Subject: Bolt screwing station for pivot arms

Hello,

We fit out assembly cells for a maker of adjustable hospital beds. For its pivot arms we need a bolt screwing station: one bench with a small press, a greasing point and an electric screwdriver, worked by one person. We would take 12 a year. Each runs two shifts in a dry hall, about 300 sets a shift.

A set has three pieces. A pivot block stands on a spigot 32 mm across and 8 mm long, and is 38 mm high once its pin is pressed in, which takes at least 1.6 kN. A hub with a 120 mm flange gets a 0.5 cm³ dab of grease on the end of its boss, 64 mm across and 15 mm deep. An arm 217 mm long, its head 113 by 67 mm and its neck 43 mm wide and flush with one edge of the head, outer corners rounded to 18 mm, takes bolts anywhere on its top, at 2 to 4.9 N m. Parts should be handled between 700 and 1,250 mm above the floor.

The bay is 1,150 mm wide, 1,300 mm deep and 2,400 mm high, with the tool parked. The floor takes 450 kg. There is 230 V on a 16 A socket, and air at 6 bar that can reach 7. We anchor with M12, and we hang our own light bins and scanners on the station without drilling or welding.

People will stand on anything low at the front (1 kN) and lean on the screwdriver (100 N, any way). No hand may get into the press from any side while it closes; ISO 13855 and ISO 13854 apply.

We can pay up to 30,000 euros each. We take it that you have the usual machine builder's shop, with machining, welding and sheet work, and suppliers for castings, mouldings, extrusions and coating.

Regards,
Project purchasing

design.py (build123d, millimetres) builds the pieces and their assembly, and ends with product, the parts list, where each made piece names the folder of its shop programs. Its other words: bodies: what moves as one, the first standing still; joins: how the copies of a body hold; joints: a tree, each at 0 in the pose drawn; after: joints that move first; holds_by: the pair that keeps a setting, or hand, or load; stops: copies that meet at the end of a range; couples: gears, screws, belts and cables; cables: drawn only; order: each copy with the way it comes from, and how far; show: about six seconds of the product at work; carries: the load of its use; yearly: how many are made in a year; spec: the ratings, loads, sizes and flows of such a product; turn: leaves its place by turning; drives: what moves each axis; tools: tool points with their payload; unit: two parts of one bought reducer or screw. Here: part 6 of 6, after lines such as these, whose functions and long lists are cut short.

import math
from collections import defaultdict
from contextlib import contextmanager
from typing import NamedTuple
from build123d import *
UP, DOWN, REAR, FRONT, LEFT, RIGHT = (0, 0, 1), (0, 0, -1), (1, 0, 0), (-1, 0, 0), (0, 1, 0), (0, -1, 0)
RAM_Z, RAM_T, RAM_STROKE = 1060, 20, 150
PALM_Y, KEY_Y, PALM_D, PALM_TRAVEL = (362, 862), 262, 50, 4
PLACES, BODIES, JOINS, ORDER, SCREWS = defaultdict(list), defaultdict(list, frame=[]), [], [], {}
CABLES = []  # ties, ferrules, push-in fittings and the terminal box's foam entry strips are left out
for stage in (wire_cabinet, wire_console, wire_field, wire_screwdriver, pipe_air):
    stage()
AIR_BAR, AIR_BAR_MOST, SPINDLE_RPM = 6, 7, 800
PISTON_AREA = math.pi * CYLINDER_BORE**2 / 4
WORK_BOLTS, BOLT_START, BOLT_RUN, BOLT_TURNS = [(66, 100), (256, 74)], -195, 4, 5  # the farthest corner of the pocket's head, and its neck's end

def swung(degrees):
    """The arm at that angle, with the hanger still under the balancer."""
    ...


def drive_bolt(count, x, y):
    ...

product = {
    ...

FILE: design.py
    # Rails
    #   230 V, 6 A: inlet > isolator > main breaker > two branch breakers.
    #   Earth: inlet > cabinet stud > door stud, and > terminals > chassis, screwdriver supply, and by a 6 mm2 wire of its own > table top and frame.
    #   230 V, 1.2 A, 2.7 A peak, switched: breaker > both contactors > terminals > second floor conduit > screwdriver supply.
    #   30 V, 8 A, 18 A for 1 s: screwdriver supply > 7 mm lead, 2 x 1.5 + 3 x 0.25 mm2 > motor, push-start and clutch switches.
    #     The bit gives 0.3 N m an ampere after the gears' loss: 6.6 A at 2 N m, 16 A at 4.9 N m.
    #   24 V, 5 A, 2.6 A used: power supply > PLC, three safety relays, 2 A fused terminals > console, lamp, curtain, sensors.
    #   24 V, 0.5 A, safe: first safety relay > fused terminal > the PLC's valve outputs.
    # Loads, each with its driver and cable; every coil has one side on 0 V and is switched in its live side
    #   Press valve, two coils of 3 W: two PLC outputs > second and third safety relay > first floor conduit > terminal box > a 4 mm lead each.
    #     Unless both spools have shifted it vents the cap end and lifts the ram; if they disagree it locks out.
    #   Rod lock, metering and pump valves, 2 W each: PLC outputs > terminals > first floor conduit > terminal box > 4 mm leads.
    #   Soft-start and dump valve, 2 W, and both contactor coils: first safety relay. Lamp, 18 W: terminals > 5 mm lead.
    # Inputs
    #   Emergency stop (roof conduit) and door interlock: first safety relay; it drops the contactors and all valves. Both ends of the cylinder vent,
    #     and only then is the rod lock set; with its hand release turned, the ram can be lifted by hand.
    #   Start button (roof conduit): that relay's monitored reset, in series with both contactors' mirror contacts. Nothing restarts without it.
    #   Light curtain: second safety relay, with a contact in each press valve coil's lead: the ram goes back up, the rod lock stays off.
    #   Palm buttons: third safety relay, two-hand, with contacts in the same two leads and in the metering valve's: let go, the ram rises.
    #     Both spool sensors lie in its feedback loop. A dose of grease, throttled to last 1 s, needs both palms and a part on the greaser's sensor.
    #   Reed, height, anvil, greaser and nest sensors, pressure and key switches, torque reached: 4 mm leads > terminal box > PLC.
    #   Stop, selector, fault lamp and the touch panel's 24 V: roof conduit > terminals > PLC. Touch panel: 6 mm network lead > PLC.
    "cables": CABLES,
    "order": ORDER,
    "show": [
        {"move": {"right palm": PALM_TRAVEL, "left palm": PALM_TRAVEL}, "seconds": 0.2},
        {"move": {"ram": RAM_STROKE}, "seconds": 1},
        {"move": {"ram": 0, "right palm": 0, "left palm": 0, **swung(45)}, "seconds": 1},
        *[move for count, bolt in enumerate(WORK_BOLTS, 1) for move in drive_bolt(count, *bolt)],
        {"move": {**swung(0), "reach": 0, "arm.slide": 0}, "seconds": 0.6},
    ],
    "carries": [{"on": ["Nest-1"], "newtons": 200}],
    "spec": {
        "grams": 360000,
        "volts": 230,
        "loads": [{"on": "Anvil-1", "newtons": round(PISTON_AREA * AIR_BAR_MOST / 10), "way": DOWN}, {"joint": "spindle", "newton_metres": 4.9}],
    },
}
